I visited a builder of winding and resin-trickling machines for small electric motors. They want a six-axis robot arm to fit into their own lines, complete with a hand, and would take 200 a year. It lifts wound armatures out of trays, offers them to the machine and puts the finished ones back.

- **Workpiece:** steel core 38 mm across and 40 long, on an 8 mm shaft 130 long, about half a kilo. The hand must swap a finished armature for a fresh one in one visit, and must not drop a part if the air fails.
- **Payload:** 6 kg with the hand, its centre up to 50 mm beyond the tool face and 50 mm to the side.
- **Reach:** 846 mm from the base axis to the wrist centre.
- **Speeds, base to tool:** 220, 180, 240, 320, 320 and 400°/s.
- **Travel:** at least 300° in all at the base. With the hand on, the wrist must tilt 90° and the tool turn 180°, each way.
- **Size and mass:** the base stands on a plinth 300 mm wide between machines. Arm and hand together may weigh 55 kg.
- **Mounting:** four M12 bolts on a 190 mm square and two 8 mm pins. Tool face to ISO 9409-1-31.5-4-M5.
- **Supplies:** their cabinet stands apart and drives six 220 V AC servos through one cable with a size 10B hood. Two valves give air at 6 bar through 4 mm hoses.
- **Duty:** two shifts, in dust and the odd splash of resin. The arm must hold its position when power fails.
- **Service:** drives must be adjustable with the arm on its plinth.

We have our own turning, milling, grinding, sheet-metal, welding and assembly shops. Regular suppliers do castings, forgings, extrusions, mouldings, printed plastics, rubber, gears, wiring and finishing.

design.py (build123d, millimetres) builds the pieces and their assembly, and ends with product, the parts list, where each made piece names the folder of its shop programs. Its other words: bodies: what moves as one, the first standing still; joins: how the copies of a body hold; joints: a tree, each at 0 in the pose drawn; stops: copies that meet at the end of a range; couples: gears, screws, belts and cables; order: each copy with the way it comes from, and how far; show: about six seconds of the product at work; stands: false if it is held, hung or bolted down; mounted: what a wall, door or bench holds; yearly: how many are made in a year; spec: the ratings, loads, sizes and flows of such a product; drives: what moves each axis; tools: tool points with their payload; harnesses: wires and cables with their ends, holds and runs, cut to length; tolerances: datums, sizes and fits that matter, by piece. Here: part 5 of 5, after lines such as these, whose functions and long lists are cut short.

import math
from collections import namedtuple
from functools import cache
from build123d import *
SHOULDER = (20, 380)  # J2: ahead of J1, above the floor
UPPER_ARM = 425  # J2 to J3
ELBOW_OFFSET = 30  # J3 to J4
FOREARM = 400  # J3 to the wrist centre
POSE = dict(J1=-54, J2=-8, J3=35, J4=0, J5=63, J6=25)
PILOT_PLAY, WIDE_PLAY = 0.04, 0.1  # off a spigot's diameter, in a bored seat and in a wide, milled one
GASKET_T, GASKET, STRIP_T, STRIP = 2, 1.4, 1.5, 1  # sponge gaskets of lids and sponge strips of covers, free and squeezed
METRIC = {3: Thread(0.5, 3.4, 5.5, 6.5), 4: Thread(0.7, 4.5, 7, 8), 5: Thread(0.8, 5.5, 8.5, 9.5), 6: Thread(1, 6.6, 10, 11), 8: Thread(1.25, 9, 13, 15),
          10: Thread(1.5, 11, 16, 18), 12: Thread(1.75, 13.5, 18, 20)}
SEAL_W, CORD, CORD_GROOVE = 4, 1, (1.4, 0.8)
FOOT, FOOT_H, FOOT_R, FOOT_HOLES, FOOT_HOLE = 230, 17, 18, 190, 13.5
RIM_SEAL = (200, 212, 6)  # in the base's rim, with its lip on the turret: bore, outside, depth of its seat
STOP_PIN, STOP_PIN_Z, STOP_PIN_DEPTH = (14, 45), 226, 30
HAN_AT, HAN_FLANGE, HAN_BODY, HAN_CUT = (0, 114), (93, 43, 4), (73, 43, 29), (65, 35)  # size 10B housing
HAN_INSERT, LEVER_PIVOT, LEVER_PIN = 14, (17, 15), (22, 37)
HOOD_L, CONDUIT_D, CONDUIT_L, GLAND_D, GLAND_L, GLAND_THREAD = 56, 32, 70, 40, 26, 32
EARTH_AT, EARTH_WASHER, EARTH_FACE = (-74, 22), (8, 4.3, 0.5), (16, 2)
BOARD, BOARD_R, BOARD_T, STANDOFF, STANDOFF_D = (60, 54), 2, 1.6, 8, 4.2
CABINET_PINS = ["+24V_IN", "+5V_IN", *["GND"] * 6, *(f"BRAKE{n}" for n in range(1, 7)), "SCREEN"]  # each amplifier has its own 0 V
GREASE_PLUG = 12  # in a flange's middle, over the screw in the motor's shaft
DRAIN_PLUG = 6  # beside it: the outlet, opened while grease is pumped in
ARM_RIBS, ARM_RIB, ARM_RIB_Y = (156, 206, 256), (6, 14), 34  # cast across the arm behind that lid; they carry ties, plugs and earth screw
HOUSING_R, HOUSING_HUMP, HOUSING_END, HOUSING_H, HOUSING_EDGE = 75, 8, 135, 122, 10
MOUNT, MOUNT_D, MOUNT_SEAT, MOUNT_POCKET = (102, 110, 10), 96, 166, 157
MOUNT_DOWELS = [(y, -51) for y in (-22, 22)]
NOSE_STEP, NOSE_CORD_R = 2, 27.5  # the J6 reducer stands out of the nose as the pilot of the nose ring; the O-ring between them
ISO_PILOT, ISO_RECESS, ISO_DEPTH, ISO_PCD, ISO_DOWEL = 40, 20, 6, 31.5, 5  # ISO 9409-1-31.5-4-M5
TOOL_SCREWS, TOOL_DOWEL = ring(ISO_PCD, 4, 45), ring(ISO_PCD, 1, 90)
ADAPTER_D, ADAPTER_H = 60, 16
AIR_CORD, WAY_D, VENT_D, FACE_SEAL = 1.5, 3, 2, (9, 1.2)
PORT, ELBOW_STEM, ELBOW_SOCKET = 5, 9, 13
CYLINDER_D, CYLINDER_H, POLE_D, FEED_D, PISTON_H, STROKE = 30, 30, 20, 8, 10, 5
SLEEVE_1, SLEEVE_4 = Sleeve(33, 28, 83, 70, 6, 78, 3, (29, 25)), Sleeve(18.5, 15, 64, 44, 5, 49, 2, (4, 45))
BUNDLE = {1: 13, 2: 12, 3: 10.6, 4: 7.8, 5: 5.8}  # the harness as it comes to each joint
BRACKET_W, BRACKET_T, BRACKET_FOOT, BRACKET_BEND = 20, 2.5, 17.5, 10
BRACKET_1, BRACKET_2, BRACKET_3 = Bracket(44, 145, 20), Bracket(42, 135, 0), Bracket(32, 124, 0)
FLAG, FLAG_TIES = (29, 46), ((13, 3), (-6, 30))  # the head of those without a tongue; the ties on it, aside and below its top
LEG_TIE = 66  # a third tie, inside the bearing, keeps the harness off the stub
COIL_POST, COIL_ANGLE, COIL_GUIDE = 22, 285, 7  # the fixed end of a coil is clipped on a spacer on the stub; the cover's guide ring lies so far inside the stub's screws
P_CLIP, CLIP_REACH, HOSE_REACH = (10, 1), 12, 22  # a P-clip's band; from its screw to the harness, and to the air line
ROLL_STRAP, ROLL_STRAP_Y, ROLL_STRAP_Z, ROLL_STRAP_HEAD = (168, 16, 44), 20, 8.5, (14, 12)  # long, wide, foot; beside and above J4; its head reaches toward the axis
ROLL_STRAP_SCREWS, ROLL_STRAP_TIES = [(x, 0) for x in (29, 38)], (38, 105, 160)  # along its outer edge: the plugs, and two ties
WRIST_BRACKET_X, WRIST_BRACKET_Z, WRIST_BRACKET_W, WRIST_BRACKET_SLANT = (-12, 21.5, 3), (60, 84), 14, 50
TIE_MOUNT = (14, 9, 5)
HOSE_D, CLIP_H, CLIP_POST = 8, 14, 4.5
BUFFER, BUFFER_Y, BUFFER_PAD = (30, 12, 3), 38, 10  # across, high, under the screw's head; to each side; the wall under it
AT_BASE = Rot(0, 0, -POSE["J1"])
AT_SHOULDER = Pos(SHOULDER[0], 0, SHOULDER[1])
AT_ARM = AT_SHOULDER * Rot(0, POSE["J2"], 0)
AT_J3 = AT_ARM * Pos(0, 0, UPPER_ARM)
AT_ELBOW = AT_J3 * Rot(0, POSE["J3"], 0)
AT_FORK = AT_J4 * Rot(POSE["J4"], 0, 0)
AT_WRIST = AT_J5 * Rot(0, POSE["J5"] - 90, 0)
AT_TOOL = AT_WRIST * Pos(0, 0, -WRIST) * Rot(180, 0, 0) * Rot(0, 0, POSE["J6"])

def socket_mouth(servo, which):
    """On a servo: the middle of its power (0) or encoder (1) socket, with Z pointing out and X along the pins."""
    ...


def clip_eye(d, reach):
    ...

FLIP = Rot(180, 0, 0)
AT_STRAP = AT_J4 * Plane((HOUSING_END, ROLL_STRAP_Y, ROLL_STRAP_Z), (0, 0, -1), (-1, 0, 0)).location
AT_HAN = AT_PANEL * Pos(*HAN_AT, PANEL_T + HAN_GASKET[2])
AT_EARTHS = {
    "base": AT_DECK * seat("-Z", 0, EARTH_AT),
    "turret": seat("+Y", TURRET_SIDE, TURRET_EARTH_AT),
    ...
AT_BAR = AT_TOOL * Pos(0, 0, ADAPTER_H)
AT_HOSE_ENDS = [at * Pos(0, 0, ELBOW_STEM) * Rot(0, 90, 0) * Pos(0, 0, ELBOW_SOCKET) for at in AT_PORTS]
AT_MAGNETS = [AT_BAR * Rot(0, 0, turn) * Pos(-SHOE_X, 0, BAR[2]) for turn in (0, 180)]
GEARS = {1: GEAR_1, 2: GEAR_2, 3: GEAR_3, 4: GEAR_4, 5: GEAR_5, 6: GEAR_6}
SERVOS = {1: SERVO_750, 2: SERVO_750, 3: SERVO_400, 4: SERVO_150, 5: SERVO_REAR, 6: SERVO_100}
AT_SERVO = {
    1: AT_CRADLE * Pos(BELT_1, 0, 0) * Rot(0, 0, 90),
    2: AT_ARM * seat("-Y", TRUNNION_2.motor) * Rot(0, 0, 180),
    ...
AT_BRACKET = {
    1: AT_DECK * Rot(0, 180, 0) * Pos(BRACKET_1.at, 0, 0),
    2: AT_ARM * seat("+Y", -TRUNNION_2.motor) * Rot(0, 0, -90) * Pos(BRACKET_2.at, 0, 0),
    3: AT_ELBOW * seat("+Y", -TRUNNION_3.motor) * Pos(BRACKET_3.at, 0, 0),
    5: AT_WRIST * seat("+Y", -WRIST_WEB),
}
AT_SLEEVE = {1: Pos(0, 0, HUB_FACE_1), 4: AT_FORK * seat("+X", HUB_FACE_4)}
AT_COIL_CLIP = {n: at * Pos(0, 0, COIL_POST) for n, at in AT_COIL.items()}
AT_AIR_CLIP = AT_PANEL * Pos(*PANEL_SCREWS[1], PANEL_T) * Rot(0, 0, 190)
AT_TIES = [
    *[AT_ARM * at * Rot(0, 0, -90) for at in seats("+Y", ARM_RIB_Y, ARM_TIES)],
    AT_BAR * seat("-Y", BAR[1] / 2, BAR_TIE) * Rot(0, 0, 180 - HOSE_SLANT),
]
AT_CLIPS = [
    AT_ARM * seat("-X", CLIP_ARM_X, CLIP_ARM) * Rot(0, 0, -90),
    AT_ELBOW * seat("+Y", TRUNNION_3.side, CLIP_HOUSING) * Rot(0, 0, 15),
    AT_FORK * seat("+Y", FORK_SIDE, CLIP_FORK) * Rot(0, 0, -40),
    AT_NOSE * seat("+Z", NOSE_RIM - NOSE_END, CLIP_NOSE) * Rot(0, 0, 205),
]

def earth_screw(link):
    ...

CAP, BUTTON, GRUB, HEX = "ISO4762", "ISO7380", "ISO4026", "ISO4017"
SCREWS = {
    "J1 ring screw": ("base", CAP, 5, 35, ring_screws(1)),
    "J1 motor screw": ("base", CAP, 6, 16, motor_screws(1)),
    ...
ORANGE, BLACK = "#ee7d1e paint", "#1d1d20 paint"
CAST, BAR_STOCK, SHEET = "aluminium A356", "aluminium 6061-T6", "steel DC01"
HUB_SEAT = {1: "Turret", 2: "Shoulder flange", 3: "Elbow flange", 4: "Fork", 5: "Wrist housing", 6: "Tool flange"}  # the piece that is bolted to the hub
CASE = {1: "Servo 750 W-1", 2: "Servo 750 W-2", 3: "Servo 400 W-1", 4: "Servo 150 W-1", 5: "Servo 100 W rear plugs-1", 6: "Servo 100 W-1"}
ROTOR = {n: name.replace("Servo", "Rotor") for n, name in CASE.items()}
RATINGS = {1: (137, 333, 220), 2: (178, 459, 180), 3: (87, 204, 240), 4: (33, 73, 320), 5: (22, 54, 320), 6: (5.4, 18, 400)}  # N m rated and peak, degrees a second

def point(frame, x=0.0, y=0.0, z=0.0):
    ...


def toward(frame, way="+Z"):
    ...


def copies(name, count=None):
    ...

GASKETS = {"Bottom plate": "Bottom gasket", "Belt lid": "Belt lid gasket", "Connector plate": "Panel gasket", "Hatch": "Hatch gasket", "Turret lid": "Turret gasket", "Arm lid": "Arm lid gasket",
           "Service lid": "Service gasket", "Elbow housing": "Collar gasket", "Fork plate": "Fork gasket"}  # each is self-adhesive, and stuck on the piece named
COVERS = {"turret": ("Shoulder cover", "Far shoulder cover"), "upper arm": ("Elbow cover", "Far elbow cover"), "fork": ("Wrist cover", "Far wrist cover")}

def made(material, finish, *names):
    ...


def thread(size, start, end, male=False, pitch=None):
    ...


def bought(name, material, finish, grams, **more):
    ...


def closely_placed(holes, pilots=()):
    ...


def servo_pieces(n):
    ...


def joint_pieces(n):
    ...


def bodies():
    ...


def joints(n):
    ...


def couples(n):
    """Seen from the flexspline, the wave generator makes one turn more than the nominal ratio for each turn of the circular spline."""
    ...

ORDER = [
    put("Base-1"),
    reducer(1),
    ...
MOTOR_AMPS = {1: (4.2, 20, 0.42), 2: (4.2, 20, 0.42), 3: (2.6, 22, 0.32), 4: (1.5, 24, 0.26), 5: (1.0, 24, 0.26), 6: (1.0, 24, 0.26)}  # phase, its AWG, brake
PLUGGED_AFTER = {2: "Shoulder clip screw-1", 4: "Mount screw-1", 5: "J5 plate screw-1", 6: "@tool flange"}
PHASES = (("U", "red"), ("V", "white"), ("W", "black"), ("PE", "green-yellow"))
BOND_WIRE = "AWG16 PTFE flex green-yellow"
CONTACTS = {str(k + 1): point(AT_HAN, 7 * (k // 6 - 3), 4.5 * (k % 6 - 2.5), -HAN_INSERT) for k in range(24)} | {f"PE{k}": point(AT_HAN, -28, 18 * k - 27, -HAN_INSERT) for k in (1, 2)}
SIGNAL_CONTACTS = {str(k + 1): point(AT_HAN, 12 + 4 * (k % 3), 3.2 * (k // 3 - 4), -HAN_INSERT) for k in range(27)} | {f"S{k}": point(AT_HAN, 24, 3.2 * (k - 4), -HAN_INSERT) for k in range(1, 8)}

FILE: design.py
# The plug pairs between the three harnesses, each for two axes: behind the arm lid, and behind the service lid. Z points toward the hand, X along the pins.
AT_PAIRS = {
    **{name: AT_ARM * Pos(x, ARM_RIB_Y + 11, ARM_RIBS[1]) * Rot(0, 0, 90) for name, x in (("signal34", -30), ("power34", -22), ("power56", -13), ("signal56", -5))},
    **{name: AT_STRAP * Pos(x, -14, ROLL_STRAP_TIES[0]) * FLIP * Rot(0, 0, 90) for name, x in (("powerW", -4), ("signalW", 6))},
}
PAIR_LEADS = {"power34": 45, "signal34": 52, "power56": 45, "signal56": 49, "arm": 46}


def hold(frame, at, along, **how):
    return {**how, "at": point(frame, *at), "along": toward(frame, along)}


def coil_holds(n, joint, bracket, **when):
    """The clip on the fixed link, then the three ties on the bracket of the link that turns."""
    (top_y, top_z), (side_y, side_z), tie = *FLAG_TIES, {"tie": f"{joint} bracket-1", **when}
    return {"clip": hold(AT_COIL_CLIP[n], clip_eye(BUNDLE[n], CLIP_REACH), "+Y", by=f"{joint} clip-1", **when),
            f"J{n}": hold(AT_BRACKET[n], (BRACKET_T + BUNDLE[n] / 2 + 1, top_y, bracket.height - top_z), "-Y", **tie),
            "flag": hold(AT_BRACKET[n], (BRACKET_T + 0.45 * BUNDLE[n], side_y, bracket.height - side_z), "-Z", **tie),
            "hub": hold(AT_BRACKET[n], (BRACKET_T + 0.45 * BUNDLE[n], side_y, LEG_TIE), "-Z", **tie)}


def coil(frame, sweep, radii, levels):
    """Points along a coil round Y, from its clip."""
    steps = [k / 12 for k in range(1, 12)]
    return [point(frame * Rot(0, -COIL_ANGLE - sweep * t, 0), radii[0] + (radii[1] - radii[0]) * t, levels[0] + (levels[1] - levels[0]) * t) for t in steps]


def tie_on_strap(aside, along, way):
    return hold(AT_STRAP, (BRACKET_T / 2, aside + math.copysign(BUNDLE[4] / 2, aside), along), way, tie="Roll strap-1")


def tie_on_mount(k, d, **when):
    return hold(AT_TIES[k - 1], (0, 0, TIE_MOUNT[2] + d / 2), "+X", tie=f"Tie mount-{k}", **when)


def led(frame, *points):
    return [point(frame, *p) for p in points]


def motor_ends(n, exit_way=None):
    ends = {}
    for which, (name, plug) in enumerate((("motor", "Micro-Fit 2x3"), ("encoder", "JST GH 7"))):
        mouth = AT_SERVO[n] * socket_mouth(SERVOS[n], which)
        end = ends[f"{name}{n}"] = {"on": CASE[n], "by": plug, "at": point(mouth), "out": toward(mouth), "row": toward(mouth, "+X"), "keyed": "a coloured sleeve for each axis"}
        if exit_way:
            end["exit"] = toward(mouth, exit_way)
        if n in PLUGGED_AFTER:
            end["after"] = PLUGGED_AFTER[n]
    return ends


def pair_ends(pair, way, carrier, other, after):
    return {f"{kind}{pair}": {"on": carrier, "by": plug, "at": point(AT_PAIRS[kind + pair]), "out": toward(AT_PAIRS[kind + pair], way), "row": toward(AT_PAIRS[kind + pair], "+X"),
                              "mates": f"{other}.{kind}{pair}", "after": after, "keyed": "pins and sockets change sides from pair to pair"}
            for kind, plug in (("power", "Micro-Fit 2x6"), ("signal", "DF11 2x7"))}


def earth_end(link, frame, way):
    """Where the bond goes on, both wires are crimped in one ring made for their joint section, so a loose screw cannot break the chain."""
    at, copy = AT_EARTHS[link], f"{earth_screw(link)}-1"
    return {"on": copy, "by": "ring M4", "at": point(at, z=EARTH_WASHER[2]), "out": toward(frame, way), "row": toward(at), "after": copy}


def pins(end, first, count):
    return [(end, str(first + k)) for k in range(count)]


# An axis has thirteen contacts: three phases, earth and the brake's two; the encoder's supply with its screen; its data with their screen.
def base_pins(n):
    return pins("main", 4 * n - 3, 4) + pins("brakes", 2 * n - 1, 2) + pins("encoders", 4 * n - 3, 4) + pins("signal", 2 * n - 1, 2) + [("signal", f"S{n}")]


def pair_pins(pair, n):
    return pins(f"power{pair}", 1 if n % 2 else 7, 6) + pins(f"signal{pair}", 1 if n % 2 else 8, 7)


def motor_pins(n):
    return pins(f"motor{n}", 1, 6) + pins(f"encoder{n}", 1, 7)


def leads(axes, *more):
    """The wires and cables of a harness, from the contacts at both ends of each axis. A screened cable has cores of 0.78, a braid of 0.15 and a jacket of 0.3."""
    wires, cables = list(more), []
    for n, (start, end) in axes.items():
        amps, gauge, brake = MOTOR_AMPS[n]
        singles = [*[(f"{phase}{n}", gauge, colour, 0 if phase == "PE" else amps) for phase, colour in PHASES], ("+24V", 26, "yellow", brake), (f"BRAKE{n}", 26, "blue", brake)]
        wires += [[net, ".".join(a), ".".join(b), f"AWG{size} PTFE flex {colour}", load] for (net, size, colour, load), a, b in zip(singles, start, end)]
        supply = (("+5V", "red", 0.1), ("GND", "black", 0.1), ("VBAT", "orange", 0), ("SCREEN", "screen", 0))
        data = ((f"D{n}A", "blue", 0), (f"D{n}B", "violet", 0), (f"SCREEN{n}", "screen", 0))
        for kind, d, first, cores in (("3x0.08 screened twisted triple", 2.6, 6, supply), ("2x0.08 screened twisted pair", 2.5, 10, data)):
            cables.append({"kind": f"{kind}, PTFE robot cable", "d": d, "from": start[first][0], "to": end[first][0],
                           "cores": [[net, a[1], b[1], colour, load] for (net, colour, load), a, b in zip(cores, start[first:], end[first:])]})
    return {"wires": wires, "cables": cables}


# Three harnesses, each laid as its link is built. Where they twist or flex, the wires lie loose and greased, so that each works on its own diameter; elsewhere they are braided.
# They twist along J1 and J4 over 280 from tie to tie, and cross J2 and J3 as coils of one to two turns.
HARNESSES = [
    {
        "name": "Base",
        "after": "J1 hub screw-1",
        "ends": {
            **{name: {"on": "Connector housing-1", "by": "ferrule", "at": point(AT_HAN, x, 0, -HAN_INSERT), "out": toward(AT_HAN, "-Z"), "row": toward(AT_HAN, "+X"), "pins": contacts}
               for name, x, contacts in (("main", -12, CONTACTS), ("signal", 17, SIGNAL_CONTACTS))},
            **{name: {"board": "Encoder board-1", "ref": ref} for name, ref in (("cabinet", "J1"), ("encoders", "J2"), ("brakes", "J3"))},
            "deck": earth_end("base", AT_BASE, "+X"),
            "turret": earth_end("turret", Location(), (1, 0, -1)),
            "arm": earth_end("upper arm", AT_ARM, "-Z"),
            **motor_ends(1, "-Y"), **motor_ends(2, "+Y"),
            **{name: end for pair in ("34", "56") for name, end in pair_ends(pair, "-Z", "Upper arm-1", "Arm", "Elbow clip screw-1").items()},
        },
        "holds": {
            "box": hold(AT_BASE, (-100, 10, 90), (1, 0, -1)),
            "base": hold(AT_BRACKET[1], (4 - BRACKET_1.tongue, 0, BRACKET_1.height + BUNDLE[1] / 2), "-X", tie="Cable bracket-1"),
            "J1": hold(AT_SLEEVE[1], (0, SLEEVE_1.post[0], SLEEVE_1.post[1] + BUNDLE[2] / 2), "+Y", tie="Base sleeve-1"),
            "cheek": hold(Location(), (-2, 97, 262), (0, 1, 1.5)),
            **coil_holds(2, "Shoulder", BRACKET_2, after=PLUGGED_AFTER[2]),
            "rib": tie_on_mount(1, BUNDLE[3], after=PLUGGED_AFTER[2]),
        },
        "runs": [
            ["main", 85, "box"],
            ["signal", 90, "box"],
            ["cabinet", 90, "box"],
            ["encoders", 90, "box"],
            ["brakes", 80, "box"],
            ["box", 115, *led(AT_BASE, (-55, 25, 120)), "deck"],
            {"via": ["box", 115, "base"], "cover": "braid"},
            ["base", 100, *led(AT_BASE, (5, 22, 16), (45, 45, 11)), "motor1"],
            ["base", 100, *led(AT_BASE, (5, 22, 14)), "encoder1"],
            ["base", 280, *led(AT_BASE, (0, 0, 50), (0, 0, 140), (0, 0, 225)), "J1"],
            {"via": ["J1", 75, "cheek", 80, "clip"], "cover": "braid"},
            ["cheek", 24, "turret"],
            ["clip", 412, *coil(AT_SHOULDER, 525, (44, 44), (121, 98)), "J2", 38, "flag", 39, "hub"],
            ["J2", 94, "motor2"],
            ["J2", 85, "encoder2"],
            {"via": ["hub", 126, "rib"], "cover": "braid"},
            *[["rib", length, end] for end, length in PAIR_LEADS.items()],
        ],

        **leads({n: (base_pins(n), motor_pins(n) if n < 3 else pair_pins("34" if n < 5 else "56", n)) for n in GEARS},
                *[[net, f"signal.{12 + pin}", f"cabinet.{pin}", *wire] for pin, (net, wire) in enumerate(zip(CABINET_PINS, (
                    ("AWG22 PTFE yellow", 2), ("AWG22 PTFE red", 0.6), *[("AWG26 PTFE black", 0.1)] * 6, *[("AWG26 PTFE blue", MOTOR_AMPS[n][2]) for n in GEARS])), 1)],
                ["SCREEN", "signal.S7", f"cabinet.{len(CABINET_PINS)}", "AWG22 PTFE grey"],
                ["PE", "main.PE1", "deck.1", BOND_WIRE], ["PE", "main.PE2", "turret.1", BOND_WIRE], ["PE", "turret.1", "arm.1", BOND_WIRE]),
    },
    {
        "name": "Arm",
        "after": "Elbow clip screw-1",
        "ends": {
            **{name: end for pair in ("34", "56") for name, end in pair_ends(pair, "+Z", "Upper arm-1", "Base", "Elbow clip screw-1").items()},
            "arm": earth_end("upper arm", AT_ARM, "+Z"),
            "elbow": earth_end("elbow", AT_ELBOW, "+X"),
            **motor_ends(3, "+Y"), **motor_ends(4, "+Y"),
            **pair_ends("W", "+Z", "Roll strap-1", "Forearm", PLUGGED_AFTER[4]),
        },
        "holds": {"rib": tie_on_mount(2, BUNDLE[3]), **coil_holds(3, "Elbow", BRACKET_3), "lug": hold(AT_ELBOW, (100, 14, 4), "+X")},
        "runs": [
            *[[end, length, "rib"] for end, length in PAIR_LEADS.items()],
            {"via": ["rib", 149, *led(AT_ARM, (-14, 76, 305)), "clip"], "cover": "braid"},
            ["clip", 315, *coil(AT_J3, 385, (48, 42), (106, 89)), "J3", 38, "flag", 28, "hub"],
            ["J3", 80, "motor3"],
            ["J3", 70, "encoder3"],
            {"via": ["hub", 75, "lug"], "cover": "braid"},
            *[["lug", length, *led(AT_ELBOW, (122, 26, 25), (116, 36, 56)), end] for end, length in (("motor4", 100), ("encoder4", 110))],
            *[["lug", length, *led(AT_ELBOW, (123, 26, 20)), end] for end, length in (("powerW", 75), ("signalW", 65), ("elbow", 60))],
        ],
        **leads({n: (pair_pins("34", n), motor_pins(n)) if n < 5 else (pair_pins("56", n), pair_pins("W", n)) for n in range(3, 7)}, ["PE", "arm.1", "elbow.1", BOND_WIRE]),
    },
    {
        "name": "Forearm",
        "after": "Roll sleeve-1",  # on the bench, with the J4 drive; the motors' plugs pass the sleeve one by one
        "ends": {
            **pair_ends("W", "-Z", "Roll strap-1", "Arm", PLUGGED_AFTER[4]),
            "elbow": earth_end("elbow", AT_ELBOW, (-1, 0, 0.6)),
            "fork": earth_end("fork", AT_FORK, "-X"),
            "wrist": earth_end("wrist", AT_WRIST, (-1, 0, -1)),
            **motor_ends(5), **motor_ends(6),
        },
        "holds": {
            "strap": tie_on_strap(-ROLL_STRAP[1] / 2, ROLL_STRAP_TIES[1], "+Z"),
            "turn": tie_on_strap(-ROLL_STRAP[1] / 2, ROLL_STRAP_TIES[2], "+Z"),
            "head": tie_on_strap(ROLL_STRAP[1] / 2 + ROLL_STRAP_HEAD[1], ROLL_STRAP_TIES[2], "-Z"),
            "J4": hold(AT_SLEEVE[4], (BUNDLE[4] / 2 - SLEEVE_4.post[0], 0, SLEEVE_4.post[1]), "+Z", tie="Roll sleeve-1"),
            "J5": hold(AT_BRACKET[5], (WRIST_BRACKET_X[2] - BUNDLE[5] / 2, -5, WRIST_BRACKET_Z[1] - 4), "-Z", tie="Wrist bracket-1", after=PLUGGED_AFTER[6]),
        },
        "runs": [
            *[[end, length, "strap"] for end, length in (("powerW", 60), ("signalW", 66), ("elbow", 58))],
            {"via": ["strap", 55, "turn", 63, "head"], "cover": "braid"},
            ["head", 279, "J4"],
            ["J4", 110, *led(AT_FORK, (262, 15, -18), (266, 45, -24), (271, 60, -15)), "motor5"],
            ["J4", 135, *led(AT_FORK, (266, 15, -24), (270, 48, -26), (272, 64, -10)), "encoder5"],
            ["J4", 130, *led(AT_FORK, (266, 15, 24), (290, 55, 28)), "fork"],
            ["J4", 265, *led(AT_FORK, (266, 15, 24), (290, 60, 20), (350, 88, 5)), "J5"],
            ["J5", 19, "motor6"],
            ["J5", 18.5, "encoder6"],
            ["J5", 100, *led(AT_WRIST, (-25, 10, 0)), "wrist"],
        ],
        **leads({n: (pair_pins("W", n), motor_pins(n)) for n in (5, 6)}, ["PE", "elbow.1", "fork.1", BOND_WIRE], ["PE", "fork.1", "wrist.1", BOND_WIRE]),
    },
    {
        "name": "Air line",
        "ends": {
            "valves": {"by": "open", "at": point(AT_BASE, -240, 20, 4), "out": toward(AT_BASE, (0.6, 1, 0))},
            **{f"port{k}": {"on": f"Air elbow-{k}", "by": "fitting", "at": point(at), "out": toward(at)} for k, at in enumerate(AT_HOSE_ENDS, 1)},
        },
        "holds": {
            "box": hold(AT_AIR_CLIP, clip_eye(HOSE_D, HOSE_REACH), "-Y", by="Air clip-1"),
            **{f"clip{k}": hold(at, (0, 0, CLIP_H), "+X", by=f"Hose clip-{k}") for k, at in enumerate(AT_CLIPS, 1)},
            "bar": tie_on_mount(3, HOSE_D),
        },
        "runs": [
            ["valves", 180, "box"],
            ["box", 1040, [-175, -70, 225], [-100, 70, 300], [-20, 170, 390], [35, 170, 560], [-55, 138, 700], [-112, 88, 768], "clip1"],
            ["clip1", 340, [-100, 66, 880], [-40, 70, 905], [30, 72, 878], "clip2"],
            ["clip2", 315, [140, 165, 790], "clip3"],
            ["clip3", 480, [335, 100, 748], [412, 110, 726], [462, 115, 675], [468, 105, 620], [420, 55, 576], "clip4"],
            ["clip4", 465, [305, 85, 572], [335, 185, 600], [390, 190, 610], [378, 95, 580], "bar"],  # slack for one turn round the adapter each way; it stands behind the fork
            ["bar", 45, "port1"],
            ["bar", 168, *led(AT_BAR, (-54, -34, 24), (-35, -34, 31), (20, -33, 23), (70, -33, 24)), "port2"],
        ],
        "cables": [{"kind": "PU hose 4x2.5 white", "d": 4, "from": "valves", "to": f"port{k}"} for k in (1, 2)],
    },
]


def reach(swing, out, height, turn=0):
    """Joint values that hold the flange down, with the wrist centre so far out from J1 and so high."""
    x, z, forearm = out - SHOULDER[0], height - SHOULDER[1], math.hypot(FOREARM, ELBOW_OFFSET)
    span = math.hypot(x, z)
    j2 = math.degrees(math.atan2(x, z) - math.acos((UPPER_ARM**2 + span**2 - forearm**2) / (2 * UPPER_ARM * span)))
    j3 = 90 - math.degrees(math.acos((UPPER_ARM**2 + forearm**2 - span**2) / (2 * UPPER_ARM * forearm)) - math.atan2(ELBOW_OFFSET, FOREARM))
    return {name: round(value - POSE[name], 1) for name, value in dict(J1=swing, J2=j2, J3=j3, J4=0, J5=90 - j2 - j3, J6=turn).items()}


CONNECTOR = "heavy-duty modular connector set size 10B: 24 contacts 10 A 250 V, a screened module of 27 contacts 4 A, two PE terminals"
CYLINDER = "magnet gripper cylinder 26 x 5, spring to hold, air at 6 bar to release, holds 60 N on round steel"
product = {
    "name": "Six-axis handling arm with twin magnet hand",
    "yearly": 200,
    "pieces": {
        **made(CAST, ORANGE, "Base", "Turret", "Upper arm", "Elbow housing", "Fork", "Wrist housing"),
        **made("PA12", BLACK, "Shoulder cover", "Far shoulder cover", "Elbow cover", "Far elbow cover", "Collar half", "Neck half", "Wrist cover", "Far wrist cover"),
        **made("PA12", "white plastic", "Base sleeve", "Roll sleeve", "Elbow coil floor"),
        **made(BAR_STOCK, "aluminium", "Deck", "Motor cradle", "Cradle rail", "Shoulder flange", "Shoulder stub", "Elbow flange", "Elbow stub", "Roll mount", "Motor plate", "Wrist stub", "Nose plate",
               "Roll motor plate", "Base motor pulley", "Base pulley", "Roll pulley", "Small pulley", "Wrist pulley", "Hand adapter", "Crossbar"),
        **made(BAR_STOCK, "black anodised", "Nose ring"),
        "Bright shoe": {"folder": "shoe", "material": BAR_STOCK, "finish": "aluminium"},
        "Black shoe": {"folder": "shoe", "material": BAR_STOCK, "finish": "black anodised"},
        "Bright spacer": {"folder": "shoe_spacer", "material": BAR_STOCK, "finish": "aluminium"},
        "Black spacer": {"folder": "shoe_spacer", "material": BAR_STOCK, "finish": "black anodised"},
        **made("steel C45", "nickel", "Tool flange"),
        **made("rubber NBR", "black rubber", "Stop block", "Shoulder pad", "Elbow pad", "Saddle liner", "Nose cap"),
        **made("foam", "black rubber", *GASKETS.values()),
        **made(SHEET, ORANGE, "Connector plate", "Belt lid", "Turret lid", "Arm lid", "Service lid", "Fork plate"),
        **made(SHEET, "#b4501c paint", "Hatch"),
        **made(SHEET, "zinc steel", "Bottom plate", "Wrist bracket"),
        **made("mild steel S235", "zinc steel", "Cable bracket", "Shoulder bracket", "Elbow bracket", "Roll strap"),
        **made("FR4", "green plastic", "Encoder board"),
        **{name: piece for n in SERVOS for name, piece in servo_pieces(n).items()},
        **{name: piece for n in GEARS for name, piece in joint_pieces(n).items()},
        "J1 belt": bought("toothed belt HTD 260-5M-9", "rubber CR", "black rubber", 10),
        "J4 belt": bought("toothed belt HTD 159-3M-6", "rubber CR", "black rubber", 3),
        "J5 belt": bought("toothed belt HTD 264-3M-6", "rubber CR", "black rubber", 4),
        "Connector housing": bought(CONNECTOR, "aluminium", "#9a9c9e paint", 170),
        "Connector hood": bought(CONNECTOR, "aluminium", "#9a9c9e paint", 210, threads=[thread(GLAND_THREAD, (0, 0, HAN_BODY[2] + HOOD_L), (0, 0, HAN_BODY[2] + HOOD_L - 10), pitch=1.5)]),
        "Connector lever": bought(CONNECTOR, "steel", "zinc steel", 20),
        "Connector gasket": bought("flange gasket for a size 10B housing", "rubber NBR", "black rubber", 4),
        "Conduit": bought("corrugated conduit 32 with M32 gland", "PA6", "black plastic", 45, threads=[thread(GLAND_THREAD, (0, 0, 0), (0, 0, -9), True, 1.5)]),
        **{f"{cover} strip": bought(f"self-adhesive closed-cell NBR sponge strip, {STRIP_T} thick, slit to the rim's width", "foam", "black rubber", 0.6) for covers in COVERS.values() for cover in covers},
        "Rim seal": bought("axial lip seal {} x {} x {}, NBR".format(*RIM_SEAL), "rubber NBR", "black rubber", 35),
        "Blanking plug": bought(f"blanking plug for a {METRIC[6].clear} hole", "rubber NBR", "black rubber", 0.3),
        "Coil spacer": bought(f"hexagon spacer M4 x {COIL_POST}, male and female", "steel", "zinc steel", 7, threads=[thread(4, (0, 0, 0), (0, 0, -6), True), thread(4, (0, 0, COIL_POST), (0, 0, COIL_POST - 10))]),
        **{f"{joint} clip": bought(f"cable P-clip {BUNDLE[n]:g} for M4", "PA6", "black plastic", 1) for n, joint in ((2, "Shoulder"), (3, "Elbow"))},
        "Air clip": bought(f"brass P-clip {HOSE_D} for M4", "brass", "brass", 6),
        "Nose O-ring": {"bought": f"ORING {2 * NOSE_CORD_R - CORD:g}x{CORD}"},
        "Drain plug": {"bought": f"ISO4026 M{DRAIN_PLUG}x{DRAIN_PLUG}", "finish": "zinc steel"},
        "Earth lock washer": bought("serrated lock washer DIN 6798 A4.3", "spring steel", "zinc steel", 0.14),
        "Buffer": bought("screw-on rubber buffer {} x {} for M4, 80 Shore A".format(*BUFFER), "rubber NBR", "black rubber", 9.6),
        "Pulley washer": bought("wide washer 3.2 x 12 x 1", "steel", "zinc steel", 0.8),
        "Tie mount": bought("screw-on cable tie mount M3", "PA6", "white plastic", 0.5),
        "Hose clip": bought("brass hose clip 8 on an M3 post", "brass", "brass", 10, threads=[thread(3, (0, 0, 0), (0, 0, -CLIP_POST), True)]),
        "Magnet cylinder": bought(CYLINDER, "steel", "nickel", 75, threads=[thread(PORT, (0, 0, 0), (0, 0, PORT))]),
        "Magnet piston": bought(CYLINDER, "neodymium magnet", "nickel", 34),
        "Air elbow": bought("push-in swivel elbow, M5 with sealing ring, for 4 mm hose", "brass", "nickel", 7, threads=[thread(PORT, (0, 0, 0), (0, 0, -PORT), True)]),
        "Armature core": bought("wound armature, the workpiece", "steel", "steel", 340, prop=True),
        "Armature winding": bought("wound armature, the workpiece", "copper", "copper", 45, prop=True),
        "Port O-ring": {"bought": f"ORING {FACE_SEAL[0] - 2 * AIR_CORD:g}x{AIR_CORD}"},
        "Grease plug": {"bought": f"ISO4026 M{GREASE_PLUG}x{GREASE_PLUG}", "finish": "zinc steel"},
        "Cradle washer": {"bought": "ISO7089 M5"},
        "Plate washer": {"bought": "ISO7089 M4"},
        "Standoff": {"bought": f"STANDOFF M3x{STANDOFF}"},
        "Stop pin": {"bought": "ISO2338 {}x{}".format(*STOP_PIN), "finish": "blackened steel"},
        "Mount dowel": {"bought": "ISO2338 4x12"},
        "Hand dowel": {"bought": "ISO2338 5x30"},
        **{name: {"bought": f"{standard} M{size}x{length}", "finish": "zinc steel" if standard == BUTTON and name != "Stop block screw" or "mastering" in name else "blackened steel"} for name, (_, standard, size, length, _) in SCREWS.items()},
    },
    "bodies": bodies(),
    "joins": [
        *[[f"J{n} dowel-1", f"{HUB_SEAT[n]}-1", "press"] for n in GEARS],  # p6 in reamed holes, with retaining compound; their heads slip into the hubs, which shut them in
        # The round dowels are m6 in reamed holes, a light drive fit, and are set with retaining compound too
        ["Stop pin-1", "Turret-1", "press"],
        *[[pin, "Elbow housing-1", "press"] for pin in copies("Mount dowel", 2)],
        ["Hand dowel-1", "Hand adapter-1", "press"],
        *[[f"J{n} lip seal-1", "Nose ring-1" if n == 6 else f"J{n} flexspline ring-1", "press"] for n in GEARS],  # their rubber rims are 0.3 oversize, and are drawn as fitted
        # One ring of each support bearing is fixed and the other slides, so a stub draws out on its jacking screws.
        *[[f"J{n} bearing outer ring-1", link, "glue"] for n, link in ((2, "Upper arm-1"), (3, "Elbow housing-1"))],  # medium-strength retaining compound
        ["J5 bearing inner ring-1", "Wrist stub-1", "press"],
        *[[post, "Hatch-1", "press"] for post in copies("Standoff", 4)],  # self-clinching: the sheet flows into their groove
        ["Armature core-1", "Magnet cylinder-2", "magnet"],
        ["Base sleeve-1", "Turret-1", "glue"],
        ["Roll sleeve-1", "Fork-1", "glue"],
        ["Elbow coil floor-1", CASE[3], "glue"],  # on the encoder's cap
        ["Rim seal-1", "Base-1", "press"],
        *[[plug, "Upper arm-1", "press"] for plug in copies("Blanking plug", 4)],
        *[[f"{name}-1", f"{lid}-1", "glue"] for lid, name in GASKETS.items()],
        *[[f"{cover} strip-1", f"{cover}-1", "glue"] for covers in COVERS.values() for cover in covers],
        *[[liner, ("Bright shoe-1", "Black shoe-1")[k // 2], "glue"] for k, liner in enumerate(copies("Saddle liner", 4))],
        ["Nose cap-1", "Wrist housing-1", "press"],
    ],
    "tolerances": {
        "Elbow housing": closely_placed([(HOUSING_END - 3, y, z + ELBOW_OFFSET) for y, z in MOUNT_DOWELS]),
        "Roll mount": closely_placed([(*at, MOUNT[2] / 2) for at in MOUNT_DOWELS]),
        "Tool flange": closely_placed([(*TOOL_DOWEL[0], -ISO_DEPTH / 2)], [((ISO_PILOT - PILOT_PLAY) / 2, 0, -ISO_DEPTH / 2)]),
        "Hand adapter": closely_placed([(*TOOL_DOWEL[0], ADAPTER_H / 2)], [(ISO_PILOT / 2, 0, -ISO_DEPTH / 2)]),
    },
    "joints": [
        *[joint for n in GEARS for joint in joints(n)],
        *[{"name": f"magnet {k}", "type": "slide", "on": "hand", "moves": f"magnet {k}", "at": point(at), "axis": toward(at, "-Z"), "range": [0, STROKE]} for k, at in enumerate(AT_MAGNETS, 1)],
    ],
    "stops": [{"joint": f"magnet {k}", "at": end, "between": [f"Magnet piston-{k}", f"Magnet cylinder-{k}"]} for k in (1, 2) for end in (0, STROKE)],
    "couples": [couple for n in GEARS for couple in couples(n)],
    "drives": [
        *[{"joint": f"J{n}", "by": [CASE[n], ROTOR[n]], "rated": rated, "peak": peak, "speed": speed, "brake": True} for n, (rated, peak, speed) in RATINGS.items()],
        *[{"joint": f"magnet {k}", "by": [f"Magnet cylinder-{k}", f"Magnet piston-{k}"], "rated": 100, "peak": 200, "speed": 100} for k in (1, 2)],
    ],
    "tools": [{"on": "Tool flange-1", "at": point(AT_TOOL), "payload_kg": 6}],  # the controller's zone for this hand ends at 105 degrees of J5: its crossbar can meet the fork at 110
    "harnesses": HARNESSES,
    "order": ORDER,
    "show": [
        {"move": reach(-105, 480, 480, 0), "seconds": 1},
        {"move": reach(-105, 480, 400, 0), "seconds": 0.4},
        {"move": {"magnet 1": STROKE, "magnet 2": STROKE}, "seconds": 0.2},
        {"move": reach(-105, 480, 480, 90), "seconds": 0.45},
        {"move": reach(-105, 480, 400, 180), "seconds": 0.45},
        {"move": {"magnet 1": 0, "magnet 2": 0}, "seconds": 0.2},
        {"move": reach(-60, 380, 620, 180), "seconds": 0.7},
        {"move": reach(65, 620, 680, 90) | {"J4": 70, "J5": -15}, "seconds": 1.4},
        {"move": dict.fromkeys(POSE, 0), "seconds": 1.4},
    ],
    "stands": False,
    "mounted": ["Base-1"],
    "spec": {
        "grams": 48000,
        "mates": [["Tool flange-1", f"PCD {ISO_PCD}"], ["Base-1", f"holes {FOOT_HOLES}"]],
        "flows": [{"of": "air", "bar": 6, "in": point(hose, 0, 0, -2), "out": point(magnet, 0, 0, CYLINDER_H - 2), "bore": 1.2} for hose, magnet in zip(AT_HOSE_ENDS, AT_MAGNETS)],
    },
}
